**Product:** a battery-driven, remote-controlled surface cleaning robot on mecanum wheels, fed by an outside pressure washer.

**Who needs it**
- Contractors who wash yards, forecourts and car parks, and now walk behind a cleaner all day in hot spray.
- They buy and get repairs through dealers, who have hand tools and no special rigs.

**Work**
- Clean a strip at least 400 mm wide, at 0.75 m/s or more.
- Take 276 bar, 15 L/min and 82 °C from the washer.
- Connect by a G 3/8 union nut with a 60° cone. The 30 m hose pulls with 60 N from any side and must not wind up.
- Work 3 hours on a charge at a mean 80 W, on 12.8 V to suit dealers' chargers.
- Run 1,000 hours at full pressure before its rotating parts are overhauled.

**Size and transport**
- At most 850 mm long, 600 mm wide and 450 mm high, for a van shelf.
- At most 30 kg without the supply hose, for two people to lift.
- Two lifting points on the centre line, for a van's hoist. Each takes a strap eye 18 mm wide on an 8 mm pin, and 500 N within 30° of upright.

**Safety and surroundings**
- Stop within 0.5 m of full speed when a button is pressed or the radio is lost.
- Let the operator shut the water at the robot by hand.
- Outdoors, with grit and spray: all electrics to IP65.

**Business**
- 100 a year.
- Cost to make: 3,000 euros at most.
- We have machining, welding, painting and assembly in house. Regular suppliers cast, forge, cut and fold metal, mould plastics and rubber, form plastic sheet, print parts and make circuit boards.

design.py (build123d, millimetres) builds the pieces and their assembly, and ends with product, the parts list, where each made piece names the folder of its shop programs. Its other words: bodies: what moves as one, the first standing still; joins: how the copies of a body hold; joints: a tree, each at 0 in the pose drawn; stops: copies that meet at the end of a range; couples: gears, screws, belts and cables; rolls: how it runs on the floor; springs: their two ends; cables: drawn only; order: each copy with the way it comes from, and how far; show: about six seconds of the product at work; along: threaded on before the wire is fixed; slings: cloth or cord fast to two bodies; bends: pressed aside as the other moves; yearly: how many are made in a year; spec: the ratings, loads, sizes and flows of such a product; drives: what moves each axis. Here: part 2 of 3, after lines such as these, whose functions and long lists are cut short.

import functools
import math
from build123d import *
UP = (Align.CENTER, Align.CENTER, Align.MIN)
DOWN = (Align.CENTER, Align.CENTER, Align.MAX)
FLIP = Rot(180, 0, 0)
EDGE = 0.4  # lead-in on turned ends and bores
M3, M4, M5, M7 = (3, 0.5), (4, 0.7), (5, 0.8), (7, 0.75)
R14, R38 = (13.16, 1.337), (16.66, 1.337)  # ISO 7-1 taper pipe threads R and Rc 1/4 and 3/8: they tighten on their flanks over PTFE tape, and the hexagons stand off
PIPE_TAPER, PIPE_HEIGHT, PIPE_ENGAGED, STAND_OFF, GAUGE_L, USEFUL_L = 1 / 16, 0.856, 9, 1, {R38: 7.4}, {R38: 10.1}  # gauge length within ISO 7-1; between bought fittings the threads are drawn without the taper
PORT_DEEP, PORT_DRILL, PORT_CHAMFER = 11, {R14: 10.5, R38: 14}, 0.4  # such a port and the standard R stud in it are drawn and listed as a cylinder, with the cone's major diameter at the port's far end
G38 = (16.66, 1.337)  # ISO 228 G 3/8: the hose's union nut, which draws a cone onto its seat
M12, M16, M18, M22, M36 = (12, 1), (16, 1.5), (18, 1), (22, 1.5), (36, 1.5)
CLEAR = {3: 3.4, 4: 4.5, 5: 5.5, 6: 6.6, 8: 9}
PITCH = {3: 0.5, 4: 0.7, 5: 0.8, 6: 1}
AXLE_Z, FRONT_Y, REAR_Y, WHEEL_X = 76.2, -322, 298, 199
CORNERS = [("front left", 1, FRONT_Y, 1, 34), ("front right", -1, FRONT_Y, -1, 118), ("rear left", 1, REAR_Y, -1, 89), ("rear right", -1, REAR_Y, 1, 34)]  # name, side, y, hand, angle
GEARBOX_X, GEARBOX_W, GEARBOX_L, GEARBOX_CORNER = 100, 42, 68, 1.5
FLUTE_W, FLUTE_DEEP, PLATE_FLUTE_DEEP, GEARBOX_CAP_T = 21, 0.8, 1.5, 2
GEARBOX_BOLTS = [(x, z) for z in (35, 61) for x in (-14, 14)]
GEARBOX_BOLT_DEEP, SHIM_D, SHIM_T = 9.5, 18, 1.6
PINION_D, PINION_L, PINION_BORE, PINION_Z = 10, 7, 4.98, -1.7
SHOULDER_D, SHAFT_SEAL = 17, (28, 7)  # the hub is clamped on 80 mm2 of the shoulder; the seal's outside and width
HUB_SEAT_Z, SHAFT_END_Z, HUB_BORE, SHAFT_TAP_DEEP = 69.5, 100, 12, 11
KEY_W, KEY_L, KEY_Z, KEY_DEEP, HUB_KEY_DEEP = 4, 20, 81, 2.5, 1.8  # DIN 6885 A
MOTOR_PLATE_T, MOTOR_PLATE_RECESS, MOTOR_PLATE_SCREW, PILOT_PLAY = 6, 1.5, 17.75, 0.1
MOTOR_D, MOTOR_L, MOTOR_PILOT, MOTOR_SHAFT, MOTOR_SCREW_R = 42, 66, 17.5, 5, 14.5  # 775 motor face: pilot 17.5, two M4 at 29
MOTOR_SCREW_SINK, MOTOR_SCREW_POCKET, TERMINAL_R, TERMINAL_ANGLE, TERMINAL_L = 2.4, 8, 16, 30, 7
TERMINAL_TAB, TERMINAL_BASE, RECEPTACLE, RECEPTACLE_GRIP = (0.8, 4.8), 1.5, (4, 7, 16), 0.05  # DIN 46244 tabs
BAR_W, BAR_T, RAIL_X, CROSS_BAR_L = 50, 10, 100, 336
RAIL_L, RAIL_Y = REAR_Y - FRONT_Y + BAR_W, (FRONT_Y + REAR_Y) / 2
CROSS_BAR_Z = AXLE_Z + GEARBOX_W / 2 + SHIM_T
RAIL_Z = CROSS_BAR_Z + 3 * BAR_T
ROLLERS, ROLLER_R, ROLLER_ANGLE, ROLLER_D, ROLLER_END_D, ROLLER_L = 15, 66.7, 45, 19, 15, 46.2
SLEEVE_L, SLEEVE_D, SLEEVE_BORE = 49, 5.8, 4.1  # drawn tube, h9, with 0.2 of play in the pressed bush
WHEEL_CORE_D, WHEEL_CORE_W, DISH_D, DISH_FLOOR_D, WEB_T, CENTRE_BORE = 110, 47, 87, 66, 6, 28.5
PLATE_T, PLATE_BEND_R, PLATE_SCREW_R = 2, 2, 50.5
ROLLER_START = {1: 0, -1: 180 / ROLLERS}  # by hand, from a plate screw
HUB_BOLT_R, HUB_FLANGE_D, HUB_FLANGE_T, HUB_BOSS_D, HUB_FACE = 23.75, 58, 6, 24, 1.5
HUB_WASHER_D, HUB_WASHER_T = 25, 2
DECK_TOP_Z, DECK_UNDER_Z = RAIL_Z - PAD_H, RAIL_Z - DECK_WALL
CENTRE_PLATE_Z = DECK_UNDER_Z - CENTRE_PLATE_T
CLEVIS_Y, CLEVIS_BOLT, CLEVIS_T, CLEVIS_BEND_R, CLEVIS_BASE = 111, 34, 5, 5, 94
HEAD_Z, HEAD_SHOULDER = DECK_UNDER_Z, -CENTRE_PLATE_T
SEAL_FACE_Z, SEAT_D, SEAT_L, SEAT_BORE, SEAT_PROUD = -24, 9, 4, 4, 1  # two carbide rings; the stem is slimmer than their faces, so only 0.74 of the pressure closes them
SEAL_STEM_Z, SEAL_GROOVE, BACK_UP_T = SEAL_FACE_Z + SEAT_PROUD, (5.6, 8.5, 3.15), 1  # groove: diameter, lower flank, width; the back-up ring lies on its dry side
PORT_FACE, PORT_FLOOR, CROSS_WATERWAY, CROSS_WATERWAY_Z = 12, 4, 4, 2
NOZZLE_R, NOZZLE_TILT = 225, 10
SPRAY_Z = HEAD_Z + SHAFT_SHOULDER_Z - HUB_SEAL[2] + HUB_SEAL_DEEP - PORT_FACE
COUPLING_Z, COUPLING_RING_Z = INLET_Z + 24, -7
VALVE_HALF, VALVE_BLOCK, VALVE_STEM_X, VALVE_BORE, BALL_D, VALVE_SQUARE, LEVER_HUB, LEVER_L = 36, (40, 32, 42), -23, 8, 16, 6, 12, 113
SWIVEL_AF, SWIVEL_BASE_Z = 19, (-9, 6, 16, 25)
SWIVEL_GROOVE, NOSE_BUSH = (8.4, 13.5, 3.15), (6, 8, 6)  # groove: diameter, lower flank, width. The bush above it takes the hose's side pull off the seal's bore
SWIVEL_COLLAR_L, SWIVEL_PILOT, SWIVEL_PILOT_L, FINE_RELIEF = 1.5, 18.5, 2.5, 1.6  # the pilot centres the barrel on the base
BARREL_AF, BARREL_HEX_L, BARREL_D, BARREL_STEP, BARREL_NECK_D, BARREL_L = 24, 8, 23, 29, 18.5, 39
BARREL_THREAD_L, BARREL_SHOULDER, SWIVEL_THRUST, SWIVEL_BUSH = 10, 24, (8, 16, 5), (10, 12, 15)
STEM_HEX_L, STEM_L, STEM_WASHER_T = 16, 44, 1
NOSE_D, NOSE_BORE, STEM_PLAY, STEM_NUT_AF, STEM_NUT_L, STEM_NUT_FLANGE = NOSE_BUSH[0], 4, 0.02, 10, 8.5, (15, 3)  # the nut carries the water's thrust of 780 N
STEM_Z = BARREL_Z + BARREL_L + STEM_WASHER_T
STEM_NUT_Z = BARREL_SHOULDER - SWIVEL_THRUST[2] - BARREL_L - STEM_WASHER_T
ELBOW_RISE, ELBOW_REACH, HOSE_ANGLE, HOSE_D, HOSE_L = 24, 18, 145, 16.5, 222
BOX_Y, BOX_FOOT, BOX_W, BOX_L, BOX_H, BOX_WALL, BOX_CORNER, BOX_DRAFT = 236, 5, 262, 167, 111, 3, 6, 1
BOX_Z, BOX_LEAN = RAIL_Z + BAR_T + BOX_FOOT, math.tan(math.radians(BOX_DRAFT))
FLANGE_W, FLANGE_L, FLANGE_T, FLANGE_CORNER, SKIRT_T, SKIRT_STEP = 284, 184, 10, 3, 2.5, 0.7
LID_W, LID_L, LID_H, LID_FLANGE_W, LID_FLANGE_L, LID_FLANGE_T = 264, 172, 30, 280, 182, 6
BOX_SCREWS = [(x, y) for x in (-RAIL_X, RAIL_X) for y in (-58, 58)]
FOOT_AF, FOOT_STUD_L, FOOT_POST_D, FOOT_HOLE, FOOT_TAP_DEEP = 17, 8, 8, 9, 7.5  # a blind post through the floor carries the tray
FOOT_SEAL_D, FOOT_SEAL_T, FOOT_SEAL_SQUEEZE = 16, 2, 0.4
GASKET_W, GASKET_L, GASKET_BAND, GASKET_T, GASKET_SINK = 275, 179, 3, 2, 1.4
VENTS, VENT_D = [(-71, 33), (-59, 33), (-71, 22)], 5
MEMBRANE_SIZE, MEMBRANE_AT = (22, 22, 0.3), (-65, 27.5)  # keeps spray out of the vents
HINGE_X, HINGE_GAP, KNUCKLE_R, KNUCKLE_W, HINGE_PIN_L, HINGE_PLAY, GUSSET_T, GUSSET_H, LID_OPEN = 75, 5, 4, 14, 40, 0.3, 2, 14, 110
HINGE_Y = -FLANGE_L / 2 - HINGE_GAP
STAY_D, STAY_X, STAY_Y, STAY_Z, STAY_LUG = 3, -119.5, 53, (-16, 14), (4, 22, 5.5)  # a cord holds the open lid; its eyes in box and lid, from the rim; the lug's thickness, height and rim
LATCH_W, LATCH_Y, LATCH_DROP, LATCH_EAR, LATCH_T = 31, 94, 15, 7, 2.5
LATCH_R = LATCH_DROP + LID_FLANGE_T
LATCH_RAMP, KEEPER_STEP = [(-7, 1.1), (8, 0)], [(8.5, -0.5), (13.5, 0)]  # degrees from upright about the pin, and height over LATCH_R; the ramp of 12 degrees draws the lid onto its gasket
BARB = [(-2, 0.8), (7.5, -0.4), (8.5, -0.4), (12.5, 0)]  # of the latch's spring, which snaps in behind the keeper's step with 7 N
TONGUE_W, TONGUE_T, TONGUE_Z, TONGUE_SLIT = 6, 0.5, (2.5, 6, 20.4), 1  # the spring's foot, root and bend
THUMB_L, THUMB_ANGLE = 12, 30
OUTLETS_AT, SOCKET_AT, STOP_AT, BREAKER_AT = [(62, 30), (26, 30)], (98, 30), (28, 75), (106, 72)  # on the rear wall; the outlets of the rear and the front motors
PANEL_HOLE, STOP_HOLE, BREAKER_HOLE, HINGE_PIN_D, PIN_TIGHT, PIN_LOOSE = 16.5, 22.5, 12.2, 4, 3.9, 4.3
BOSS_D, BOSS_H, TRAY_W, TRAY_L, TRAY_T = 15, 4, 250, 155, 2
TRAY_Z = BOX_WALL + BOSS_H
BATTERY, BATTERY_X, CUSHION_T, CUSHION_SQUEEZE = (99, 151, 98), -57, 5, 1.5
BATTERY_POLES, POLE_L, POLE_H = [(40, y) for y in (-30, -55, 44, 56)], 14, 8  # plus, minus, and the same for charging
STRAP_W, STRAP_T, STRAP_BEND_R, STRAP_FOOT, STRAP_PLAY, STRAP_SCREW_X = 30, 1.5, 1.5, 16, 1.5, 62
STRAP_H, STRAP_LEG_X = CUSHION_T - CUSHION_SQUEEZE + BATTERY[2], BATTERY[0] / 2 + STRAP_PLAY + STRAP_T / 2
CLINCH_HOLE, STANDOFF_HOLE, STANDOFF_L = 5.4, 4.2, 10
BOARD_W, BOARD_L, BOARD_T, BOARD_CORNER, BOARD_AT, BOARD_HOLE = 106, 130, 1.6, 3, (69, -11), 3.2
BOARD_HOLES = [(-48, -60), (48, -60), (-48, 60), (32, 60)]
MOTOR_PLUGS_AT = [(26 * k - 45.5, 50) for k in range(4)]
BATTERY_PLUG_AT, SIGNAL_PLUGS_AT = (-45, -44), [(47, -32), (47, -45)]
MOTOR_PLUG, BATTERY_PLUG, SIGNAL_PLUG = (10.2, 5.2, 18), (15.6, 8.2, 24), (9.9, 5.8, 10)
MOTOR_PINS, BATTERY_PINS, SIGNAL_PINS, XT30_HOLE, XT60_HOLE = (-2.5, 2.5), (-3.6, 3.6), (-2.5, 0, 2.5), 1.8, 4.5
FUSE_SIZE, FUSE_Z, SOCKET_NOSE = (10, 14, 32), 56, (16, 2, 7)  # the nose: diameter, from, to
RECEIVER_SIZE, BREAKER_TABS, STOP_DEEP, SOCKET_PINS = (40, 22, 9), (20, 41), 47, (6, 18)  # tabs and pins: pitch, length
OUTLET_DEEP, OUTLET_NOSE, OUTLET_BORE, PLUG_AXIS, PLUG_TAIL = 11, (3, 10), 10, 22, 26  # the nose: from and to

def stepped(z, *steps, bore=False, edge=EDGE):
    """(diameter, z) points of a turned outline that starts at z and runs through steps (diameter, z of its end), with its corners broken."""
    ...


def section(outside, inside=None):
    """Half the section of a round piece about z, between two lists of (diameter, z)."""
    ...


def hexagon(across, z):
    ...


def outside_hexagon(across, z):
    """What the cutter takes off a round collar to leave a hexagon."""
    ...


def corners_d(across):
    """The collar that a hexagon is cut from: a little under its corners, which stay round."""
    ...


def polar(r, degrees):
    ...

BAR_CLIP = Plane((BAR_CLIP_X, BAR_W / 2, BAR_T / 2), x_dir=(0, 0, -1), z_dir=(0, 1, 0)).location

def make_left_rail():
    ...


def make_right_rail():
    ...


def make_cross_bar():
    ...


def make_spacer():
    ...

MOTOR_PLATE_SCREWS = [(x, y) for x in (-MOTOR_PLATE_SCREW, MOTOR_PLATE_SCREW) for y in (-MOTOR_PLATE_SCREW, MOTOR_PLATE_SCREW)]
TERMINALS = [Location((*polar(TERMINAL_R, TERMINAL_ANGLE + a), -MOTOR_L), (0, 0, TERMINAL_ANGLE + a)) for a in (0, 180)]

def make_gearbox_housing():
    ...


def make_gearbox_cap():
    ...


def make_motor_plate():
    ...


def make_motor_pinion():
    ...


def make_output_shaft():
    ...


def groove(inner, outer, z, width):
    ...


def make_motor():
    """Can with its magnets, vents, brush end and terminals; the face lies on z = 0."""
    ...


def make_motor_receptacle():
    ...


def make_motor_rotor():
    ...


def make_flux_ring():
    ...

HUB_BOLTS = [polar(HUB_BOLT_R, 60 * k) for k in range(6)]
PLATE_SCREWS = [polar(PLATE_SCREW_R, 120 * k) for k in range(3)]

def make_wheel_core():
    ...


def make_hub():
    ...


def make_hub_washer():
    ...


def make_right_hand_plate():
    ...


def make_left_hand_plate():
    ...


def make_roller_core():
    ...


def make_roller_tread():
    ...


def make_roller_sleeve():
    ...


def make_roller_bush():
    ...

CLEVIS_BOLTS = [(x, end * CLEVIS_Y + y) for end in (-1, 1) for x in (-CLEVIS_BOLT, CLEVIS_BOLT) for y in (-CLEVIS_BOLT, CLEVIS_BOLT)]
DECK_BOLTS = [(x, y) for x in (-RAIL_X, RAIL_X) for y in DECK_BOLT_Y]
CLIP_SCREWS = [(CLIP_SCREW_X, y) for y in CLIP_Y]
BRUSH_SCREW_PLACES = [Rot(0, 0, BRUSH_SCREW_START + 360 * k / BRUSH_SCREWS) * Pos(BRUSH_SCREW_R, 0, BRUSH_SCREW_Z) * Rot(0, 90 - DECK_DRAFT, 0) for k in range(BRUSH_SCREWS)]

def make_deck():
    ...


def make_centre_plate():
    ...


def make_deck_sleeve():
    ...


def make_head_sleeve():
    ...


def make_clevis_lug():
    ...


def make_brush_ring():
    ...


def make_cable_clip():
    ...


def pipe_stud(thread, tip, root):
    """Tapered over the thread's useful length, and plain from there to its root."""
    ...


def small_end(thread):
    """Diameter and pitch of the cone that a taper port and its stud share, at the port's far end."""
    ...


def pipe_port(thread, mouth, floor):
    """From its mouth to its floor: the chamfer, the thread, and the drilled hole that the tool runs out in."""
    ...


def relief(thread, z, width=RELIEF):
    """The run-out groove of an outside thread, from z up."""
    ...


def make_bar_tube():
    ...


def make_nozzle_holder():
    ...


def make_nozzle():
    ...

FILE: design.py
# Riser

LEVER_SCREW = Location((VALVE_STEM_X - 3 - LEVER_HUB, 0, 0), (0, -90, 0))


def fitting(outside, inside, *hexagons):
    """A turned fitting with spanner flats, each (across, from, to)."""
    with BuildPart() as body:
        revolve(section(outside, inside), Axis.Z)
        for across, low, high in hexagons:
            extrude(outside_hexagon(across, low), high - low, mode=Mode.SUBTRACT)
    return body.part


def make_inlet_nipple():
    outside = stepped(-STAND_OFF - PIPE_ENGAGED, (small_end(R38)[0], 0), (corners_d(22), 6), (19, 9), (M22[0], 24), edge=0.8)
    return fitting(outside, [(8, outside[0][1]), (8, 12), (14.05, 12), (14.05, 24)], (22, 0, 6))


def make_coupling_stem():
    with BuildPart() as stem:
        add(fitting(stepped(-11, (14, 0), (19.5, 3), (16, 8), (corners_d(22), 19), (22, 33), edge=0.7), [(8, -11), (8, 22), (R38[0], 22), (R38[0], 33)], (22, 8, 19)))
        revolve(groove(11.6, 15, COUPLING_RING_Z - 1, 2), Axis.Z, mode=Mode.SUBTRACT)
    return stem.part


def make_coupling_grip():
    with BuildPart() as grip:
        revolve(section(stepped(-12, (37, 7), edge=1), [(M22[0], -12), (M22[0], 3), (16.2, 3), (16.2, 7)]), Axis.Z)
        with PolarLocations(22.5, 8):
            Cylinder(6, 30, mode=Mode.SUBTRACT)
    return grip.part


def make_hex_nipple():
    return fitting(stepped(-9, (R38[0], 5), (corners_d(19), 12), (R38[0], 29), edge=0.8), [(9, -9), (9, 29)], (19, 5, 12))


def make_valve_body():
    wide, deep, high = VALVE_BLOCK
    with BuildPart() as body:
        revolve(section(stepped(-VALVE_HALF, (corners_d(27), VALVE_HALF), edge=1.2)), Axis.Z)
        extrude(outside_hexagon(27, -VALVE_HALF), 2 * VALVE_HALF, mode=Mode.SUBTRACT)
        with BuildPart():
            with Locations((VALVE_STEM_X + wide / 2, 0, 0)):
                Box(wide, deep, high)
            chamfer(edges(), 0.6)
        way = [(R38[0], -VALVE_HALF), (R38[0], 12 - VALVE_HALF), (VALVE_BORE, 14 - VALVE_HALF), (VALVE_BORE, -9), (BALL_D + 0.6, -9)]
        revolve(section(way + [(d, -z) for d, z in way[::-1]]), Axis.Z, mode=Mode.SUBTRACT)
        Cylinder(4.03, wide, rotation=(0, -90, 0), align=UP, mode=Mode.SUBTRACT)
        with Locations((VALVE_STEM_X + 5.5, 0, -16), (VALVE_STEM_X + 5.5, 0, 16)):
            Cylinder(2.25, deep, rotation=(90, 0, 0), mode=Mode.SUBTRACT)  # panel holes
        with Locations((VALVE_STEM_X, 0, 9)):
            Cylinder(1.5, 2.5, rotation=(0, -90, 0), align=UP)  # stop pin
    return body.part


def make_valve_seat():
    with BuildPart() as seat:
        revolve(groove(VALVE_BORE, BALL_D + 0.6, 4.5, 4.5), Axis.Z)
        Sphere(BALL_D / 2, mode=Mode.SUBTRACT)
    return seat.part


def valve_square():
    """The end of the stem, which the lever is pushed onto."""
    with BuildSketch(Plane.YZ.offset(VALVE_STEM_X - 3)) as square:
        Rectangle(VALVE_SQUARE, VALVE_SQUARE)
    return square.sketch


def make_valve_ball():
    """Ball, stem and the stop washer, whose slot gives the quarter turn."""
    with BuildPart() as ball:
        Sphere(BALL_D / 2, rotation=(0, 90, 0))
        Cylinder(4, 3 - VALVE_STEM_X, rotation=(0, -90, 0), align=UP)
        with BuildSketch(Plane.YZ.offset(VALVE_STEM_X - 0.3)):
            Circle(12)
            SlotArc(CenterArc((0, 0), 9, 90, 90), 3.04, mode=Mode.SUBTRACT)
        extrude(amount=-2.7)
        extrude(valve_square(), -VALVE_SQUARE)
        with Locations(LEVER_SCREW):
            Cylinder(M3[0] / 2, LEVER_HUB + 2, align=DOWN, mode=Mode.SUBTRACT)
        Cylinder(VALVE_BORE / 2, 2 * BALL_D, mode=Mode.SUBTRACT)
    return ball.part


def make_valve_lever():
    back, grip = VALVE_STEM_X - 3, -52
    with BuildPart() as lever:
        with BuildLine():
            crank = FilletPolyline((back - 5, 0, 0), (back - 5, 0, -19), (grip, 0, -39), (grip, 0, -LEVER_L), radius=12)
        with BuildSketch(Plane.XY):
            with Locations((back - 5, 0)):
                Ellipse(4.5, 5.8)
        sweep(path=crank)
        with Locations((grip, 0, -LEVER_L)):
            Sphere(7, rotation=(90, 0, 0))
        with BuildPart():
            with Locations((back, 0, 0)):
                Cylinder(12, LEVER_HUB, rotation=(0, -90, 0), align=UP)
            fillet(edges().sort_by(Axis.X)[0], 5)
        extrude(valve_square(), -VALVE_SQUARE, mode=Mode.SUBTRACT)
        with Locations((back, 0, 0)):  # slit
            Box(LEVER_HUB, 13, 1.2, align=(Align.MAX, Align.MAX, Align.CENTER), mode=Mode.SUBTRACT)
        with Locations(LEVER_SCREW):
            Cylinder(CLEAR[3] / 2, LEVER_HUB, align=DOWN, mode=Mode.SUBTRACT)
    return lever.part


SWIVEL_HEX_Z, SWIVEL_PILOT_Z = (SWIVEL_BASE_Z[1], SWIVEL_BASE_Z[2] - SWIVEL_COLLAR_L), SWIVEL_BASE_Z[2] + SWIVEL_PILOT_L
SWIVEL_THREAD_Z = SWIVEL_PILOT_Z + FINE_RELIEF
SWIVEL_BASE_OUTSIDE = [*pipe_stud(R38, *SWIVEL_BASE_Z[:2]), (corners_d(SWIVEL_AF) - 1.8, SWIVEL_BASE_Z[1]), (corners_d(SWIVEL_AF), SWIVEL_BASE_Z[1] + 0.9), (corners_d(SWIVEL_AF), SWIVEL_BASE_Z[2] - 0.2),
                       (corners_d(SWIVEL_AF) - 0.4, SWIVEL_BASE_Z[2]), (SWIVEL_PILOT - STEM_PLAY, SWIVEL_BASE_Z[2]), (SWIVEL_PILOT - STEM_PLAY, SWIVEL_PILOT_Z - 0.5), (M18[0], SWIVEL_PILOT_Z),
                       (M18[0], SWIVEL_BASE_Z[3] - 0.9), (M18[0] - 1.8, SWIVEL_BASE_Z[3])]
SWIVEL_INLET, SWIVEL_SEAL_FLOOR, SWIVEL_SEAL_BORE, NOSE_BUSH_Z = 5, 11, NOSE_D + 0.1, SWIVEL_BASE_Z[3] - NOSE_BUSH[2]
SWIVEL_BASE_INSIDE = [(SWIVEL_INLET, SWIVEL_BASE_Z[0]), (SWIVEL_INLET, SWIVEL_SEAL_FLOOR), (SWIVEL_SEAL_BORE, SWIVEL_SEAL_FLOOR), (SWIVEL_SEAL_BORE, NOSE_BUSH_Z),
                      (NOSE_BUSH[1], NOSE_BUSH_Z), (NOSE_BUSH[1], SWIVEL_BASE_Z[3] - EDGE), (NOSE_BUSH[1] + 2 * EDGE, SWIVEL_BASE_Z[3])]
BARREL_OUTSIDE = stepped(0, (corners_d(BARREL_AF), BARREL_HEX_L), (BARREL_D, BARREL_STEP), (BARREL_NECK_D, BARREL_L), edge=0.8)
BARREL_PILOT = [(SWIVEL_PILOT + 0.6, 0), (SWIVEL_PILOT, 0.3), (SWIVEL_PILOT, SWIVEL_PILOT_L + 0.5), (M18[0], SWIVEL_PILOT_L + 0.75)]
BARREL_INSIDE = [*BARREL_PILOT, (M18[0], BARREL_THREAD_L + 3), (SWIVEL_THRUST[1] + 0.1, BARREL_THREAD_L + 3), (SWIVEL_THRUST[1] + 0.1, BARREL_SHOULDER), (SWIVEL_BUSH[1], BARREL_SHOULDER), (SWIVEL_BUSH[1], BARREL_L - EDGE), (SWIVEL_BUSH[1] + 2 * EDGE, BARREL_L)]
STEM_NOSE, STEM_THREAD_Z = NOSE_D - STEM_PLAY, STEM_NUT_Z - STEM_NUT_L - 0.3
STEM_OUTSIDE = [(STEM_NOSE - 0.8, -STEM_L), (STEM_NOSE, 1 - STEM_L), (STEM_NOSE, STEM_THREAD_Z), (M7[0], STEM_THREAD_Z + 0.5), (M7[0], STEM_NUT_Z),
                *stepped(STEM_NUT_Z, (SWIVEL_THRUST[0] - STEM_PLAY, STEM_NUT_Z + SWIVEL_THRUST[2] + 0.5), (SWIVEL_BUSH[0] - STEM_PLAY, 0), edge=0.15)[:-2], (SWIVEL_BUSH[0] - STEM_PLAY, 0),
                *stepped(0, (corners_d(SWIVEL_AF), STEM_HEX_L), edge=0.6)]
STEM_NUT_OUTSIDE = stepped(-STEM_NUT_L, (corners_d(STEM_NUT_AF), -STEM_NUT_FLANGE[1]), (STEM_NUT_FLANGE[0], 0), edge=0.3)
STEM_PORT = STEM_HEX_L - PORT_DEEP - 2.2


def make_swivel_base():
    with BuildPart() as base:
        add(fitting(SWIVEL_BASE_OUTSIDE, SWIVEL_BASE_INSIDE, (SWIVEL_AF, *SWIVEL_HEX_Z)))
        revolve(relief(M18, SWIVEL_PILOT_Z, FINE_RELIEF), Axis.Z, mode=Mode.SUBTRACT)
        revolve(groove(SWIVEL_SEAL_BORE - 1, *SWIVEL_GROOVE), Axis.Z, mode=Mode.SUBTRACT)
    return base.part


def make_swivel_barrel():
    return fitting(BARREL_OUTSIDE, BARREL_INSIDE, (BARREL_AF, 0, BARREL_HEX_L))


def make_swivel_stem():
    with BuildPart() as stem:
        add(fitting(STEM_OUTSIDE, [(NOSE_BORE, -STEM_L), (NOSE_BORE, STEM_PORT), *pipe_port(R14, STEM_HEX_L, STEM_PORT)[::-1]], (SWIVEL_AF, 0, STEM_HEX_L)))
        revolve(groove(STEM_NOSE, M7[0] + 0.01, STEM_NUT_Z - FINE_RELIEF, FINE_RELIEF), Axis.Z, mode=Mode.SUBTRACT)
    return stem.part


def make_swivel_nut():
    return fitting(STEM_NUT_OUTSIDE, [(M7[0], -STEM_NUT_L), (M7[0], 0)], (STEM_NUT_AF, -STEM_NUT_L, -STEM_NUT_FLANGE[1]))


def back_up_ring(bore, outside):
    with BuildPart() as ring:
        add(plain_ring(bore, outside, BACK_UP_T))
        Box(outside, 0.2, 4, rotation=(45, 0, 0), align=(Align.MIN, Align.CENTER, Align.CENTER), mode=Mode.SUBTRACT)  # scarf cut
    return ring.part


def make_thrust_race():
    """The shaft washer of the thrust bearing, with its caged balls."""
    with BuildPart() as race:
        revolve(groove(SWIVEL_THRUST[0], SWIVEL_THRUST[1] - 0.3, 0, 1.5), Axis.Z)
        revolve(groove(SWIVEL_THRUST[0] + 2, SWIVEL_THRUST[1] - 2, 1.5, 2), Axis.Z)
    return race.part


def make_elbow():
    side = Plane((0, 0, ELBOW_RISE), x_dir=(0, 1, 0), z_dir=(1, 0, 0))
    with BuildPart() as elbow:
        with Locations((0, 0, 9)):
            Box(19, 19, ELBOW_RISE + 1.5, align=UP)
        chamfer(elbow.edges().filter_by(Axis.Z), 3)
        with BuildPart(mode=Mode.INTERSECT):  # the forging's rounded heel
            Cylinder(12, ELBOW_RISE + 10.5, align=UP)
            fillet(edges().sort_by(Axis.Z)[-1], 10)
        revolve(section(stepped(-PIPE_ENGAGED, (small_end(R14)[0], 10), edge=0.8)), Axis.Z)
        with Locations(side):
            Cylinder(10.8, ELBOW_REACH, align=UP)
            Cylinder(3.5, ELBOW_REACH, align=UP, mode=Mode.SUBTRACT)
        with Locations(side.offset(ELBOW_REACH)):
            Cylinder(R38[0] / 2, 11, align=DOWN, mode=Mode.SUBTRACT)
        with Locations((0, 0, ELBOW_RISE + 4)):
            Cylinder(3.7, 2 * ELBOW_RISE, align=DOWN, mode=Mode.SUBTRACT)
    return elbow.part


def make_hose_nipple():
    return fitting(stepped(-9, (R38[0], 2), (corners_d(19), 8), (18.5, 20), edge=0.7), [(8, -9), (8, 10), (HOSE_D, 10), (HOSE_D, 20)], (19, 2, 8))


def make_hose_socket():
    return fitting(stepped(-10, (19, 6), (corners_d(22), 16), (20, 20), (corners_d(22), 28), (21, 32), edge=0.8), [(HOSE_D, -10), (HOSE_D, 0), (8, 0), (8, 20), (G38[0], 20), (G38[0], 32)], (22, 6, 16), (22, 20, 28))


# Box

STANDOFFS = [(BOARD_AT[0] + x, BOARD_AT[1] + y) for x, y in BOARD_HOLES]
STRAP_SCREWS = [(BATTERY_X + x, 0) for x in (-STRAP_SCREW_X, STRAP_SCREW_X)]


def rear_wall(x, z):
    return Plane((x, BOX_L / 2 - (BOX_H - z) * BOX_LEAN, z), x_dir=(-1, 0, 0), z_dir=(0, 1, -BOX_LEAN)).location


def side_view(x, y, z):
    """A plane across the hinge pins, with the box's y and z as its axes."""
    return Plane((x, y, z), x_dir=(0, 1, 0), z_dir=(1, 0, 0))


# Holes that the supplier drills: mouth, diameter, depth
BOX_HOLES = [*[(rear_wall(*at), d, BOX_WALL + 1) for at, d in [*[(at, PANEL_HOLE) for at in (*OUTLETS_AT, SOCKET_AT)], (STOP_AT, STOP_HOLE), (BREAKER_AT, BREAKER_HOLE)]],
             *[(side_view(BOX_W / 2 - (BOX_H - z) * BOX_LEAN, y, z).location, VENT_D, BOX_WALL + 1) for y, z in VENTS],
             *[(Pos(x, y) * FLIP, FOOT_HOLE, TRAY_Z + 1) for x, y in BOX_SCREWS]]
FOOT_COLLAR, FOOT_TOP = BOX_FOOT - FOOT_SEAL_T + FOOT_SEAL_SQUEEZE, BOX_FOOT + TRAY_Z
FOOT_OUTSIDE = stepped(-FOOT_STUD_L, (M5[0], 0), (corners_d(FOOT_AF), FOOT_COLLAR), (FOOT_POST_D, FOOT_TOP))


def make_box_foot():
    with BuildPart() as foot:
        add(fitting(FOOT_OUTSIDE, None, (FOOT_AF, 0, FOOT_COLLAR)))
        revolve(relief(M5, -FINE_RELIEF, FINE_RELIEF), Axis.Z, mode=Mode.SUBTRACT)
        with Locations((0, 0, FOOT_TOP)):
            Cylinder(M4[0] / 2, FOOT_TAP_DEEP + 1.5, align=DOWN, mode=Mode.SUBTRACT)
    return foot.part


def stay_lug(z, wall_x):
    """A rib on the inside of the right wall, with an eye for the stay."""
    thick, high, rim = STAY_LUG
    with BuildPart() as lug:
        with BuildSketch(Plane.XZ.offset(-STAY_Y)):
            Polygon((wall_x, z - high / 2), (STAY_X + rim, z - rim), (STAY_X + rim, z + rim), (wall_x, z + high / 2), align=None)
            with Locations((STAY_X, z)):
                Circle(STAY_D / 2 + 0.1, mode=Mode.SUBTRACT)
        extrude(amount=-thick)
    return lug.part


def make_lid_stay():
    """Knotted behind its two eyes. With the lid shut it lies in a loop beside the battery; drawn stiff."""
    low, high = STAY_Z
    reach, r = STAY_Y - HINGE_Y, (high - low) / 2
    taut = (Vector(reach, high).rotate(Axis.Z, LID_OPEN) - Vector(reach, low)).length
    turn_y, knot_y = STAY_Y - round((taut - math.pi * r) / 2, 1), STAY_Y + STAY_LUG[0]
    with BuildPart() as stay:
        with BuildLine(side_view(STAY_X, 0, 0)) as loop:
            Line((knot_y, low), (turn_y, low))
            ThreePointArc((turn_y, low), (turn_y - r, low + r), (turn_y, high))
            Line((turn_y, high), (knot_y, high))
        with BuildSketch(Plane((STAY_X, knot_y, low), z_dir=(0, -1, 0))):
            Circle(STAY_D / 2)
        sweep(path=loop.line)
        with Locations(*[Location((STAY_X, knot_y, z), (-90, 0, 0)) for z in STAY_Z]):
            Cylinder(1.2 * STAY_D, 2 * STAY_D, align=UP)
    return stay.part


def gasket_band(play=0):
    with BuildSketch() as band:
        RectangleRounded(GASKET_W + play, GASKET_L + play, GASKET_BAND + 2 + play / 2)
        RectangleRounded(GASKET_W - 2 * GASKET_BAND - play, GASKET_L - 2 * GASKET_BAND - play, 2 - play / 2, mode=Mode.SUBTRACT)
    return band.sketch


def drafted(wide, long, corner, z, high):
    """A block with round corners that narrows from z, upward or with a negative height downward."""
    with BuildPart() as block:
        with BuildSketch(Plane((0, 0, z), x_dir=(1, 0, 0), z_dir=(0, 0, high))):
            RectangleRounded(wide, long, corner)
        extrude(amount=abs(high), taper=BOX_DRAFT)
    return block.part


def fin(outline, wide, reach=40):
    """A side view drawn out along x, whose flanks lean in from the parting at z = 0."""
    narrow = wide / 2 - reach * BOX_LEAN
    with BuildPart() as rib:
        extrude(side_view(0, 0, 0) * outline, wide / 2, dir=(1, 0, 0), both=True)
        with BuildSketch(Plane.XZ):
            Polygon((wide / 2, 0), (narrow, reach), (-narrow, reach), (-wide / 2, 0), (-narrow, -reach), (narrow, -reach), align=None)
        extrude(amount=reach, both=True, mode=Mode.INTERSECT)
    return rib.part


def make_box():
    wall_y, rear_y, cheek = 1 - BOX_L / 2 - HINGE_Y, BOX_L / 2 - LATCH_Y - 1, (HINGE_PIN_L - LATCH_W) / 2 - HINGE_PLAY
    with BuildSketch() as knuckle:
        Circle(KNUCKLE_R)
        Polygon((0, -SKIRT_T), (HINGE_GAP + 1, -SKIRT_T), (HINGE_GAP + 1, 0), (0, 0), align=None)
        Circle(PIN_TIGHT / 2, mode=Mode.SUBTRACT)
    with BuildSketch() as gusset:
        Polygon((0, -KNUCKLE_R), (wall_y, -GUSSET_H - KNUCKLE_R), (wall_y, -1), (0, -1), align=None)
        Circle(PIN_TIGHT / 2, mode=Mode.SUBTRACT)
    with BuildSketch() as latch_cheek:
        Polygon((rear_y, -LATCH_DROP - GUSSET_H), (KNUCKLE_R, -LATCH_DROP - KNUCKLE_R), (KNUCKLE_R + 1, 0), (rear_y, 0), align=None)
        with Locations((0, -LATCH_DROP)):
            Circle(PIN_TIGHT / 2, mode=Mode.SUBTRACT)
    with BuildPart() as box:
        add(drafted(FLANGE_W, FLANGE_L, FLANGE_CORNER, BOX_H, -FLANGE_T))
        add(drafted(FLANGE_W - 2 * SKIRT_T, FLANGE_L - 2 * SKIRT_T, 1, BOX_H - FLANGE_T, FLANGE_T - BOX_WALL), mode=Mode.SUBTRACT)
        with BuildSketch(Plane.XY.offset(BOX_H - FLANGE_T)):  # the skirt's lower half is set in
            Rectangle(FLANGE_W, FLANGE_L)
            RectangleRounded(FLANGE_W - 2 * SKIRT_STEP, FLANGE_L - 2 * SKIRT_STEP, FLANGE_CORNER - SKIRT_STEP, mode=Mode.SUBTRACT)
        extrude(amount=FLANGE_T / 2, mode=Mode.SUBTRACT)
        with BuildPart():
            add(drafted(BOX_W, BOX_L, BOX_CORNER, BOX_H, -BOX_H))
            fillet(edges().group_by(Axis.Z)[0], 1.5)
        with Locations(*[(x, HINGE_Y, BOX_H) for x in (-HINGE_X, HINGE_X)]):
            add(fin(knuckle.sketch, KNUCKLE_W))
            with GridLocations(KNUCKLE_W - GUSSET_T, 0, 2, 1):
                add(fin(gusset.sketch, GUSSET_T))
        with Locations(*[(x, LATCH_Y, BOX_H) for x in (-HINGE_X, HINGE_X)]), GridLocations(HINGE_PIN_L - cheek, 0, 2, 1):
            add(fin(latch_cheek.sketch, cheek))
        with BuildPart(mode=Mode.SUBTRACT):
            add(drafted(BOX_W - 2 * BOX_WALL, BOX_L - 2 * BOX_WALL, BOX_CORNER - BOX_WALL, BOX_H, BOX_WALL - BOX_H))
            fillet(edges().group_by(Axis.Z)[0], 0.8)
        with Locations(*[(x, y, BOX_WALL) for x, y in BOX_SCREWS]):
            Cone(BOSS_D / 2, BOSS_D / 2 - 0.2, BOSS_H, align=UP)
        add(stay_lug(BOX_H + STAY_Z[0], BOX_WALL / 2 - BOX_W / 2))
        for mouth, d, deep in BOX_HOLES:
            with Locations(mouth * Pos(0, 0, 1)):
                Cylinder(d / 2, deep + 1, align=DOWN, mode=Mode.SUBTRACT)
    return box.part


def about_pin(points):
    """Points of a latch or its keeper, from their angles, clockwise from upright, and heights."""
    return [polar(LATCH_R + high, 90 - angle) for angle, high in points]


def make_lid():
    wall_y, rim_y, wide = 1 - LID_L / 2 - HINGE_Y, 1 - LID_FLANGE_L / 2 - HINGE_Y, (HINGE_PIN_L - KNUCKLE_W) / 2 - HINGE_PLAY
    with BuildSketch() as knuckle:
        Circle(KNUCKLE_R)
        Polygon((0, 0), (rim_y, 0), (rim_y, SKIRT_T), (0, SKIRT_T), align=None)
        Circle(PIN_LOOSE / 2, mode=Mode.SUBTRACT)
    with BuildSketch() as gusset:
        Polygon((0, 1), (wall_y, 1), (wall_y, GUSSET_H), (wall_y - 3, GUSSET_H), (0, KNUCKLE_R), align=None)
        Circle(PIN_LOOSE / 2, mode=Mode.SUBTRACT)
    with BuildSketch() as keeper:  # round about the latch's pin
        with Locations((0, -LATCH_DROP)):
            Circle(LATCH_R)
            Polygon(*about_pin([(-20, KEEPER_STEP[0][1]), (-6, KEEPER_STEP[0][1]), *KEEPER_STEP, (KEEPER_STEP[1][0], 2), (-20, 2)]), align=None, mode=Mode.SUBTRACT)
        Polygon((LID_FLANGE_L / 2 - LATCH_Y - 1, 0), (LATCH_EAR, 0), (LATCH_EAR - 0.2, LID_FLANGE_T), (LID_FLANGE_L / 2 - LATCH_Y - 1, LID_FLANGE_T), align=None, mode=Mode.INTERSECT)
    with BuildPart() as lid:
        add(drafted(LID_W, LID_L, BOX_CORNER, 0, LID_H))
        fillet(lid.edges().group_by(Axis.Z)[-1], 2)
        add(drafted(LID_FLANGE_W, LID_FLANGE_L, FLANGE_CORNER + 2, 0, LID_FLANGE_T))
        with Locations(*[(x, HINGE_Y) for x in (-HINGE_X, HINGE_X)]), GridLocations(HINGE_PIN_L - wide, 0, 2, 1):
            add(fin(knuckle.sketch, wide))
            with GridLocations(7, 0, 2, 1):
                add(fin(gusset.sketch, GUSSET_T))
        with Locations(*[(x, LATCH_Y) for x in (-HINGE_X, HINGE_X)]):
            add(fin(keeper.sketch, LATCH_W))
            with Locations((0, 1)):
                add(drafted(LATCH_W - 2 * SKIRT_T, LATCH_EAR, 1, 0, SKIRT_T), mode=Mode.SUBTRACT)
        with BuildPart(mode=Mode.SUBTRACT):
            add(drafted(LID_W - 2 * BOX_WALL, LID_L - 2 * BOX_WALL, BOX_CORNER - BOX_WALL, 0, LID_H - BOX_WALL))
            fillet(edges().group_by(Axis.Z)[-1], 1)
        extrude(gasket_band(0.4), GASKET_SINK, taper=BOX_DRAFT, mode=Mode.SUBTRACT)
        add(stay_lug(STAY_Z[1], BOX_WALL / 2 - LID_W / 2))
    return lid.part


def make_latch_spring():
    inner, (foot, _, bend) = LATCH_EAR + (LATCH_T - TONGUE_T) / 2, TONGUE_Z
    back = about_pin([(angle, high + TONGUE_T) for angle, high in BARB[::-1]])
    with BuildPart() as spring:
        with BuildSketch(side_view(0, 0, 0)):
            Polygon(*about_pin(BARB), (inner, bend), (inner, foot), (inner + TONGUE_T, foot), (inner + TONGUE_T, bend + TONGUE_T), *back, align=None)
        extrude(amount=TONGUE_W / 2, both=True)
    return spring.part

def make_latch():
    ramp, back, top = about_pin(LATCH_RAMP), LATCH_EAR + LATCH_T, LATCH_R + LATCH_T
    with BuildPart() as latch:
        with BuildSketch(side_view(0, 0, 0)):
            with BuildLine():
                under = RadiusArc((LATCH_EAR, math.sqrt(LATCH_R**2 - LATCH_EAR**2)), ramp[1], -LATCH_R)
                Polyline(under @ 1, ramp[0], (ramp[0][0], top), (back, top), (back, KNUCKLE_R / 2), (KNUCKLE_R / 2, -KNUCKLE_R + 0.6), (0, KNUCKLE_R), (LATCH_EAR, KNUCKLE_R), under @ 0)
            make_face()
            Circle(KNUCKLE_R)
            Circle(PIN_LOOSE / 2, mode=Mode.SUBTRACT)
            with Locations(Location((back, top), -THUMB_ANGLE)):
                Rectangle(LATCH_T, THUMB_L, align=(Align.MAX, Align.MIN))
            Polygon((back - 2 * LATCH_T, top), (back, top), (back - LATCH_T / 2, top + 2 * LATCH_T), align=None)
        extrude(amount=LATCH_W / 2, both=True)
        with Locations((0, 0, TONGUE_Z[1])):
            Box(TONGUE_W + 2 * TONGUE_SLIT, 2 * LATCH_R, top - TONGUE_Z[1], align=UP, mode=Mode.SUBTRACT)
        add(make_latch_spring(), mode=Mode.SUBTRACT)
    return latch.part


def make_gasket():
    with BuildPart() as gasket:
        extrude(gasket_band(), GASKET_T)
    return gasket.part


def make_tray():
    with BuildPart() as tray:
        with BuildSketch():
            RectangleRounded(TRAY_W, TRAY_L, 6)
            for places, d in ((BOX_SCREWS, CLEAR[4]), (STANDOFFS, STANDOFF_HOLE), (STRAP_SCREWS, CLINCH_HOLE)):
                with Locations(*places):
                    Circle(d / 2, mode=Mode.SUBTRACT)
            with Locations((-TRAY_W / 2, STAY_Y + STAY_LUG[0] / 2)):  # passes the stay's lug
                RectangleRounded(2 * (TRAY_W / 2 + STAY_X + STAY_LUG[2] + 2), STAY_LUG[0] + 4, 2, mode=Mode.SUBTRACT)
        extrude(amount=TRAY_T)
    return tray.part


def make_battery_cushion():
    with BuildPart() as cushion:
        with BuildSketch():
            RectangleRounded(BATTERY[0] - 4, BATTERY[1] - 50, 3)
        extrude(amount=CUSHION_T)
    return cushion.part


def make_battery_strap():
    with BuildPart() as strap:
        with BuildSketch(Plane.XZ):
            with BuildLine():
                leg, toe, low, high = STRAP_LEG_X, STRAP_LEG_X + STRAP_FOOT, STRAP_T / 2, STRAP_H + STRAP_T / 2
                FilletPolyline((-toe, low), (-leg, low), (-leg, high), (leg, high), (leg, low), (toe, low), radius=STRAP_BEND_R + STRAP_T / 2)
            trace(line_width=STRAP_T)
        extrude(amount=STRAP_W / 2, both=True)
        with GridLocations(2 * STRAP_SCREW_X, 0, 2, 1):
            Hole(CLEAR[4] / 2)
    return strap.part


def make_controller_board():
    with BuildPart() as board:
        with BuildSketch():
            RectangleRounded(BOARD_W, BOARD_L, BOARD_CORNER)
            with Locations(*BOARD_HOLES):
                Circle(BOARD_HOLE / 2, mode=Mode.SUBTRACT)
            with Locations(*[(BATTERY_PLUG_AT[0], BATTERY_PLUG_AT[1] + y) for y in BATTERY_PINS]):
                Circle(XT60_HOLE / 2, mode=Mode.SUBTRACT)
            with Locations(*[(x + pin, y) for x, y in MOTOR_PLUGS_AT for pin in MOTOR_PINS]):
                Circle(XT30_HOLE / 2, mode=Mode.SUBTRACT)
        extrude(amount=BOARD_T)
    return board.part


def make_battery():
    with BuildPart() as battery:
        Box(*BATTERY, align=UP)
        fillet(battery.edges().filter_by(Axis.Z), 4)
        with Locations(*[(x, y, BATTERY[2]) for x, y in BATTERY_POLES]):  # insulated lead outlets
            Box(POLE_L, 10, POLE_H, align=(Align.MAX, Align.CENTER, Align.MIN))
    return battery.part


def keyed_block(long, wide, high):
    """A mated plug and socket, or a small module; two cut corners key it."""
    with BuildPart() as block:
        Box(long, wide, high, align=UP)
        chamfer(block.edges().filter_by(Axis.Z).group_by(Axis.X)[0], wide / 4)
    return block.part


def make_camera_mount():
    with BuildPart() as mount:
        with BuildSketch():  # adhesive shoe
            RectangleRounded(36, 50, 11)
        extrude(amount=5)
        with BuildSketch(Plane.XY.offset(5)):  # buckle with its two spring arms
            RectangleRounded(31, 46, 3)
            with Locations((0, 20)):
                Rectangle(31, 24)
                with GridLocations(15, 0, 2, 1):
                    Rectangle(6, 30, mode=Mode.SUBTRACT)
        extrude(amount=7)
        with BuildSketch(*[side_view(x, -9, 22) for x in (-6.3, 0, 6.3)]):  # three prongs
            Circle(7.5)
            Rectangle(15, 10, align=(Align.CENTER, Align.MAX))
        extrude(amount=1.55, both=True)
        with Locations(side_view(7.8, -9, 22)):
            Cone(6.5, 5.5, 4, align=UP)
            Cylinder(2.6, 40, mode=Mode.SUBTRACT)
    return mount.part


def make_motor_outlet():
    low, high = OUTLET_NOSE
    with BuildPart() as outlet:
        revolve(section(stepped(-OUTLET_DEEP, (13, 2 - OUTLET_DEEP), (M16[0], 0), (21, low), (M16[0], high))), Axis.Z)
        with Locations((0, 0, high)):
            Cylinder(OUTLET_BORE / 2, high - low, align=DOWN, mode=Mode.SUBTRACT)
        with Locations((0, OUTLET_BORE / 2, high)):  # key
            Box(1.6, 2, high - low, align=DOWN)
    return outlet.part


def make_cable_plug():
    """An angled plug whose tail points down; its coupling nut is drawn as one with it."""
    low, high = OUTLET_NOSE
    with BuildPart() as plug:
        revolve(section(stepped(low + 0.5, (21, high + 3), (18, PLUG_AXIS + 8), edge=0.8), [(M16[0], low + 0.5), (M16[0], high), (0, high), (0, PLUG_AXIS + 8)]), Axis.Z)
        with Locations((0, 0, high)):
            Cylinder(OUTLET_BORE / 2 - 0.1, high - low - 1, align=DOWN)
        with Locations((0, OUTLET_BORE / 2, high)):  # keyway
            Box(1.8, 2.2, high - low, align=DOWN, mode=Mode.SUBTRACT)
        with Locations(Location((0, 0, PLUG_AXIS), (90, 0, 0))):
            Cone(7.5, 6, PLUG_TAIL, align=UP)
    return plug.part


def panel_nut(thread, across, thick):
    return fitting(stepped(0, (corners_d(across), thick)), [(thread[0], 0), (thread[0], thick)], (across, 0, thick))


def make_charge_socket():
    with BuildPart() as socket:
        revolve(section(stepped(-13, (13, -10), (M16[0], 0), (19, SOCKET_NOSE[1]), SOCKET_NOSE[::2])), Axis.Z)
        with Locations((0, 0, SOCKET_NOSE[2])):
            Cylinder(6.3, 7, align=DOWN, mode=Mode.SUBTRACT)
        with GridLocations(SOCKET_PINS[0], 0, 2, 1):
            Cylinder(1.2, 6, align=UP)
            Cylinder(1.2, SOCKET_PINS[1], align=DOWN)
    return socket.part


def make_socket_cap():
    (d, low, high), squeeze = SOCKET_NOSE, 0.5
    with BuildPart() as cap:
        revolve(section(stepped(low, (d + 4, high + 2))), Axis.Z)
        Cylinder(d / 2 - squeeze, high, align=UP, mode=Mode.SUBTRACT)
    return cap.part


def make_vent_membrane():
    with BuildPart() as membrane:
        with BuildSketch():
            RectangleRounded(*MEMBRANE_SIZE[:2], 2)
        extrude(amount=MEMBRANE_SIZE[2])
    return membrane.part


def make_breaker():
    with BuildPart() as breaker:
        with Locations((0, 0, -BOX_WALL)):
            Box(16, 32, 32, align=DOWN)
            Cylinder(M12[0] / 2, 10, align=UP)
            Cylinder(2.5, 22, align=UP)
            with GridLocations(0, BREAKER_TABS[0], 1, 2):
                Box(6.3, 0.8, BREAKER_TABS[1], align=DOWN)
    return breaker.part


def make_breaker_boot():
    with BuildPart() as boot:
        add(panel_nut(M12, 16, 7))
        revolve(section([(15, 7), (9, 13), (8, 21)], [(5.2, 7), (5.2, 19.5), (0, 19.5), (0, 21)]), Axis.Z)
    return boot.part


def make_stop_body():
    with BuildPart() as body:
        revolve(section(stepped(-13, (M22[0], 0), (29.5, 11), edge=1)), Axis.Z)
        with Locations((0, 0, 11)):
            Cylinder(9.15, 6, align=DOWN, mode=Mode.SUBTRACT)
    return body.part


def make_stop_head():
    with BuildPart() as head:
        revolve(section([(18, 10), (18, 20), (30, 20), (30, 39)]), Axis.Z)
        fillet(head.edges().sort_by(Axis.Z)[-1], 9)
    return head.part


def make_stop_contacts():
    with BuildPart() as contacts:
        with Locations((0, 0, -13)):
            Box(29.5, 29.5, 6, align=DOWN)
        with Locations((0, 0, -19)):
            Box(9.7, 38, STOP_DEEP - 19, align=DOWN)
    return contacts.part


# Standard parts


def plain_ring(bore, outside, long):
    with BuildPart() as ring:
        Cylinder(outside / 2, long, align=UP)
        Hole(bore / 2)
    return ring.part


def o_ring(bore, cord):
    with BuildPart() as ring:
        Torus((bore + cord) / 2, cord / 2)
    return ring.part


def shank(d, long):
    return [(d - 1.2 * PITCH.get(d, 1), -long), (d, 0.6 * PITCH.get(d, 1) - long), (d, 0)]


def cap_screw(d, long):
    head, key = {3: (5.5, 2.5), 4: (7, 3), 5: (8.5, 4)}[d]
    with BuildPart() as screw:
        revolve(section(shank(d, long) + [(head, 0), (head, 0.9 * d), (head - 0.2 * d, d)]), Axis.Z)
        extrude(hexagon(key, d), -0.55 * d, mode=Mode.SUBTRACT)
    return screw.part


def domed(d, long, head, rim, high, top):
    with BuildSketch(Plane.XZ) as half:
        with BuildLine():
            Polyline((top / 2, high), (0, high), (0, -long), *[(a / 2, z) for a, z in shank(d, long)], (head / 2, 0), (head / 2, rim))
            RadiusArc((top / 2, high), (head / 2, rim), 0.55 * head)
        make_face()
    return half.sketch


def button_screw(d, long):
    head, high, key = {3: (5.7, 1.65, 2), 4: (7.6, 2.2, 2.5), 5: (9.5, 2.75, 3), 6: (10.5, 3.3, 4)}[d]
    with BuildPart() as screw:
        revolve(domed(d, long, head, 0.15 * high, high, 1.25 * key), Axis.Z)
        extrude(hexagon(key, high), -0.6 * high, mode=Mode.SUBTRACT)
    return screw.part


def make_brush_screw():
    with BuildPart() as screw:
        revolve(domed(4.8, 13, 9.1, 2, 4, 5.5), Axis.Z)
        with Locations((0, 0, 4)), PolarLocations(0, 2, angular_range=180):
            Box(4.8, 1, 4.4, mode=Mode.SUBTRACT)
    return screw.part


def lock_nut(d):
    across, flats, high = {4: (7, 3.2, 5), 5: (8, 4.7, 6.2), 6: (10, 5.2, 7)}[d]
    with BuildPart() as nut:
        revolve(section(stepped(0, (1.16 * across, flats), edge=0.07 * across) + [(0.94 * across, flats), (0.94 * across, high - 0.6), (0.8 * across, high)]), Axis.Z)
        extrude(outside_hexagon(across, 0), flats, mode=Mode.SUBTRACT)
        Hole(d / 2)
    return nut.part


def make_dome_nut():
    with BuildPart() as nut:
        revolve(section(stepped(0, (15, 6.4), edge=0.8) + [(12.3, 6.4), (12.3, 9.85)]), Axis.Z)
        extrude(outside_hexagon(13, 0), 6.4, mode=Mode.SUBTRACT)
        with Locations((0, 0, 9.85)):
            Sphere(6.15)
        Cylinder(4, 11, align=UP, mode=Mode.SUBTRACT)
    return nut.part


def make_clevis_bolt():
    with BuildPart() as bolt:
        revolve(section(shank(8, 20) + stepped(0, (15, 5.3), edge=0.8)), Axis.Z)
        extrude(outside_hexagon(13, 0), 5.3, mode=Mode.SUBTRACT)
    return bolt.part


def dowel(d, long):
    with BuildPart() as pin:
        revolve(section(stepped(0, (d, long), edge=0.3)), Axis.Z)
    return pin.part


def make_key():
    with BuildPart() as key:
        with BuildSketch():
            SlotOverall(KEY_L, KEY_W)
        extrude(amount=KEY_W)
    return key.part


def inner_ring(bore, outside, wide, land):
    with BuildPart() as ring:
        revolve(section([(land, 0), (land, wide)], stepped(0, (bore, wide), bore=True, edge=0.3)), Axis.Z)
    return ring.part


def outer_ring(bore, outside, wide, land):
    """With its balls and the two seals, which lie a little below its faces."""
    seal = outside - 5
    with BuildPart() as ring:
        revolve(section(stepped(0, (outside, wide), edge=0.3), [(seal, 0), (seal, 0.3), (land + 0.2, 0.3), (land + 0.2, wide - 0.3), (seal, wide - 0.3), (seal, wide)]), Axis.Z)
    return ring.part


def circlip(groove_d, thick, wide, lug, hole):
    r = groove_d / 2
    with BuildPart() as ring:
        with BuildSketch():
            with Locations((0, 0.2 * wide)):
                Circle(r + 0.8 * wide)
            with Locations((0, -0.6 * r)):
                Rectangle(6 * hole, r + lug, align=(Align.CENTER, Align.MAX))
            Circle(r + lug, mode=Mode.INTERSECT)
            Circle(r, mode=Mode.SUBTRACT)
            Rectangle(2 * hole, 2 * r + lug, align=(Align.CENTER, Align.MAX), mode=Mode.SUBTRACT)
            with Locations(*[(x, -math.sqrt((r + lug / 2) ** 2 - x * x)) for x in (-2 * hole, 2 * hole)]):
                Circle(hole / 2, mode=Mode.SUBTRACT)
        extrude(amount=thick)
    return ring.part


def make_shaft_seal():
    """The air side lies on z = 0."""
    d, (outside, wide) = SHOULDER_D, SHAFT_SEAL
    with BuildPart() as seal:
        lip = [(d + 3, 0), (d + 2.8, 2), (d, 5), (d + 3.2, 6.6), (d + 5, 6), (d + 4.2, 2), (outside - 3.4, 2), (outside - 3.4, wide)]
        revolve(section(stepped(0, (outside, wide), edge=0.5), lip), Axis.Z)
    return seal.part


def make_clinch_nut():
    with BuildPart() as nut:
        revolve(section([(CLINCH_HOLE, -0.9), (CLINCH_HOLE, 0), (7.9, 0), (7.9, 2)]), Axis.Z)
        Hole(M4[0] / 2)
    return nut.part


# Places


def along(z):
    return Pos(0, 0, z)


def spin(degrees):
    return Rot(0, 0, degrees)


DRIVES = [Plane((side * GEARBOX_X, y, AXLE_Z), x_dir=(0, side, 0), z_dir=(side, 0, 0)).location for _, side, y, _, _ in CORNERS]
MOTORS = [drive * along(-MOTOR_PLATE_T) for drive in DRIVES]
SHAFTS = [drive * spin(angle) for drive, (*_, angle) in zip(DRIVES, CORNERS)]
RECEPTACLES = [motor * terminal * along(-TERMINAL_BASE) for motor in MOTORS for terminal in TERMINALS]
CROSS_BARS = [Pos(0, y, CROSS_BAR_Z) for y in (FRONT_Y, REAR_Y)]
CLIPS = [*[Pos(x, y, RAIL_Z) for x, y in CLIP_SCREWS], *[bar * BAR_CLIP for bar in CROSS_BARS]]
DRIVE_BOLTS = [Pos((drive * Pos(x, 0, z)).position) * along(GEARBOX_W / 2) for drive in DRIVES for x, z in GEARBOX_BOLTS]
WHEELS = [shaft * along(WHEEL_X - GEARBOX_X) for shaft in SHAFTS]
HANDS = [hand for *_, hand, _ in CORNERS]
WHEEL_FACES = [wheel * face * along(WHEEL_CORE_W / 2) for wheel in WHEELS for face in (Rot(), FLIP)]
ROLLER_PLACES = [wheel * spin(ROLLER_START[hand] + 360 * k / ROLLERS) * Pos(ROLLER_R, 0, 0) * Rot(-hand * ROLLER_ANGLE, 0, 0) for wheel, hand in zip(WHEELS, HANDS) for k in range(ROLLERS)]
HEAD, SPRAY = along(HEAD_Z), along(SPRAY_Z)
HOLDERS = [SPRAY * spin(a) * Pos(NOZZLE_R, 0, 0) * Rot(-NOZZLE_TILT, 0, 0) for a in (0, 180)]  # the jets turn the bar about +z, which tightens its thread
NOZZLES = [holder * along(-PORT_FACE - STAND_OFF) for holder in HOLDERS]
ELBOW = along(STEM_Z + STEM_HEX_L) * spin(HOSE_ANGLE)
HOSE = ELBOW * Pos(ELBOW_REACH, 0, ELBOW_RISE) * Rot(0, 90, 0)
BOX = Pos(0, BOX_Y, BOX_Z)
LID, TRAY_TOP = BOX * along(BOX_H), BOX * along(TRAY_Z + TRAY_T)
LATCHES = [LID * Pos(x, LATCH_Y, -LATCH_DROP) for x in (-HINGE_X, HINGE_X)]
BOX_PINS = [place * Rot(0, 90, 0) * along(-HINGE_PIN_L / 2) for place in [*[LID * Pos(x, HINGE_Y, 0) for x in (-HINGE_X, HINGE_X)], *LATCHES]]
BOARD = BOX * Pos(*BOARD_AT, TRAY_Z + STANDOFF_L)
BOARD_TOP = BOARD * along(BOARD_T)
OUTLETS, SOCKET, STOP, BREAKER = [BOX * rear_wall(*at) for at in OUTLETS_AT], BOX * rear_wall(*SOCKET_AT), BOX * rear_wall(*STOP_AT), BOX * rear_wall(*BREAKER_AT)
BEHIND_WALL = along(-BOX_WALL) * FLIP
PACK = TRAY_TOP * Pos(BATTERY_X, 0, CUSHION_T - CUSHION_SQUEEZE)
FUSE = PACK * Pos((BATTERY[0] + FUSE_SIZE[0]) / 2, BATTERY_POLES[2][1], FUSE_Z)
MEMBRANE = BOX * Plane((BOX_W / 2 - BOX_WALL - (BOX_H - MEMBRANE_AT[1]) * BOX_LEAN, *MEMBRANE_AT), x_dir=(0, 1, 0), z_dir=(-1, 0, BOX_LEAN)).location
RECEIVER = TRAY_TOP * Pos(BATTERY_X, 0, STRAP_H + STRAP_T)

if __name__ == "__main__":
    cross_bar, spacer = make_cross_bar(), make_spacer()
    housing, motor_plate, pinion, output_shaft, shaft_seal, key = make_gearbox_housing(), make_motor_plate(), make_motor_pinion(), make_output_shaft(), make_shaft_seal(), make_key()
    gearbox_cap, motor, rotor, flux_ring, receptacle = make_gearbox_cap(), make_motor(), make_motor_rotor(), make_flux_ring(), make_motor_receptacle()
    wheel_core, hub, hub_washer, right_plate, left_plate = make_wheel_core(), make_hub(), make_hub_washer(), make_right_hand_plate(), make_left_hand_plate()
    roller_core, tread, sleeve, bush = make_roller_core(), make_roller_tread(), make_roller_sleeve(), make_roller_bush()
    cap_3x12, cap_4x60, cap_5x12, cap_5x20 = cap_screw(3, 12), cap_screw(4, 60), cap_screw(5, 12), cap_screw(5, 20)
    button_3x6, button_4x6, button_4x8, button_4x10, button_4x16, button_6x30 = button_screw(3, 6), button_screw(4, 6), button_screw(4, 8), button_screw(4, 10), button_screw(4, 16), button_screw(6, 30)
    nut_4, nut_5, nut_6, washer_5, large_washer = lock_nut(4), lock_nut(5), lock_nut(6), plain_ring(5.3, 10, 1), plain_ring(6.4, SHIM_D, SHIM_T)
    deck_sleeve, lug, clevis_bolt, dome_nut, brush_screw, cable_clip = make_deck_sleeve(), make_clevis_lug(), make_clevis_bolt(), make_dome_nut(), make_brush_screw(), make_cable_clip()
    carbide_seat, bar_tube, holder, nozzle, valve_seat = plain_ring(SEAT_BORE, SEAT_D, SEAT_L), make_bar_tube(), make_nozzle_holder(), make_nozzle(), make_valve_seat()
    box_foot, latch, box_pin, clinch_nut, standoff = make_box_foot(), make_latch(), dowel(HINGE_PIN_D, HINGE_PIN_L), make_clinch_nut(), plain_ring(M3[0], STANDOFF_HOLE, STANDOFF_L)
    latch_spring, foot_seal, outlet, cable_plug = make_latch_spring(), plain_ring(FOOT_POST_D, FOOT_SEAL_D, FOOT_SEAL_T), make_motor_outlet(), make_cable_plug()
    outlet_nut, motor_plug, signal_plug = panel_nut(M16, 22, 5), keyed_block(*MOTOR_PLUG), keyed_block(*SIGNAL_PLUG)
    assembly = Compound(children=[
        *[place * cross_bar for place in CROSS_BARS],  # Cross bar
        *[Pos(side * RAIL_X, y, CROSS_BAR_Z + k * BAR_T) * spacer for k in (1, 2) for _, side, y, _, _ in CORNERS],  # Spacer
        Pos(RAIL_X, RAIL_Y, RAIL_Z) * make_left_rail(),  # Left rail-1
        Pos(-RAIL_X, RAIL_Y, RAIL_Z) * make_right_rail(),  # Right rail-1
        *[place * housing for place in DRIVES],  # Gearbox housing
        *[place * along(GEARBOX_L - GEARBOX_CAP_T) * gearbox_cap for place in DRIVES],  # Gearbox cap
        *[place * output_shaft for place in SHAFTS],  # Output shaft
        *[place * along(GEARBOX_L) * FLIP * shaft_seal for place in DRIVES],  # Shaft seal
        *[place * motor_plate for place in MOTORS],  # Motor plate
        *[place * motor for place in MOTORS],  # Motor
        *[place * flux_ring for place in MOTORS],  # Motor flux ring
        *[place * rotor for place in MOTORS],  # Motor rotor
        *[place * receptacle for place in RECEPTACLES],  # Motor receptacle
        *[place * along(PINION_Z) * pinion for place in DRIVES],  # Motor pinion
        *[place * Pos(x, 0, MOTOR_PLATE_T - MOTOR_PLATE_RECESS - MOTOR_SCREW_SINK) * button_4x6 for place in MOTORS for x in (-MOTOR_SCREW_R, MOTOR_SCREW_R)],  # Motor screw
        *[place * Pos(x, y) * FLIP * cap_3x12 for place in MOTORS for x, y in MOTOR_PLATE_SCREWS],  # Motor plate screw
        *[place * large_washer for place in DRIVE_BOLTS],  # Drive shim
        *[place * along(SHIM_T + BAR_T) * washer_5 for place in DRIVE_BOLTS],  # Drive washer
        *[place * along(SHIM_T + BAR_T + 1) * cap_5x20 for place in DRIVE_BOLTS],  # Drive bolt
        *[place * Pos(HUB_BORE / 2 - KEY_DEEP, 0, KEY_Z) * Rot(0, 90, 0) * key for place in SHAFTS],  # Key
        *[place * hub for place in WHEELS],  # Hub
        *[place * along(HUB_FACE) * hub_washer for place in WHEELS],  # Hub washer
        *[place * along(HUB_FACE + HUB_WASHER_T) * cap_5x12 for place in WHEELS],  # Hub screw
        *[place * wheel_core for place in WHEELS],  # Wheel core
        *[place * Pos(x, y, -WEB_T / 2 - HUB_FLANGE_T) * FLIP * cap_5x20 for place in WHEELS for x, y in HUB_BOLTS],  # Wheel bolt
        *[place * Pos(x, y, WEB_T / 2) * nut_5 for place in WHEELS for x, y in HUB_BOLTS],  # Wheel nut
        *[place * right_plate for k, place in enumerate(WHEEL_FACES) if HANDS[k // 2] > 0],  # Right-hand plate
        *[place * left_plate for k, place in enumerate(WHEEL_FACES) if HANDS[k // 2] < 0],  # Left-hand plate
        *[place * Pos(x, y, PLATE_T) * button_4x10 for place in WHEEL_FACES for x, y in PLATE_SCREWS],  # Plate screw
        *[place * roller_core for place in ROLLER_PLACES],  # Roller core
        *[place * tread for place in ROLLER_PLACES],  # Roller tread
        *[place * end * along(ROLLER_L / 2) * bush for place in ROLLER_PLACES for end in (Rot(), FLIP)],  # Roller bush
        *[place * sleeve for place in ROLLER_PLACES],  # Roller sleeve
        *[place * FLIP * along(SLEEVE_L / 2 + PLATE_T) * cap_4x60 for place in ROLLER_PLACES],  # Roller screw
        *[place * along(SLEEVE_L / 2 + PLATE_T) * nut_4 for place in ROLLER_PLACES],  # Roller nut
        Pos() * make_deck(),  # Deck-1
        along(CENTRE_PLATE_Z) * make_centre_plate(),  # Centre plate-1
        *[Pos(x, y, DECK_UNDER_Z) * deck_sleeve for x, y in CLEVIS_BOLTS + DECK_BOLTS],  # Deck sleeve
        along(DECK_UNDER_Z) * make_head_sleeve(),  # Head sleeve-1
        *[Pos(0, y, CENTRE_PLATE_Z - CLEVIS_T) * spin(a) * lug for y in (-CLEVIS_Y, CLEVIS_Y) for a in (0, 180)],  # Clevis lug
        *[Pos(x, y, CENTRE_PLATE_Z - CLEVIS_T) * FLIP * clevis_bolt for x, y in CLEVIS_BOLTS],  # Clevis bolt
        *[Pos(x, y, RAIL_Z) * dome_nut for x, y in CLEVIS_BOLTS],  # Dome nut
        Pos() * make_brush_ring(),  # Brush ring-1
        *[place * brush_screw for place in BRUSH_SCREW_PLACES],  # Brush screw
        *[Pos(x, y, RAIL_Z + BAR_T) * button_6x30 for x, y in DECK_BOLTS],  # Deck bolt
        *[Pos(x, y, CENTRE_PLATE_Z) * FLIP * large_washer for x, y in DECK_BOLTS],  # Deck washer
        *[Pos(x, y, CENTRE_PLATE_Z - SHIM_T) * FLIP * nut_6 for x, y in DECK_BOLTS],  # Deck nut
        *[place * cable_clip for place in CLIPS],  # Cable clip
        *[place * along(2) * button_4x16 for place in CLIPS[:-2]],  # Clip screw
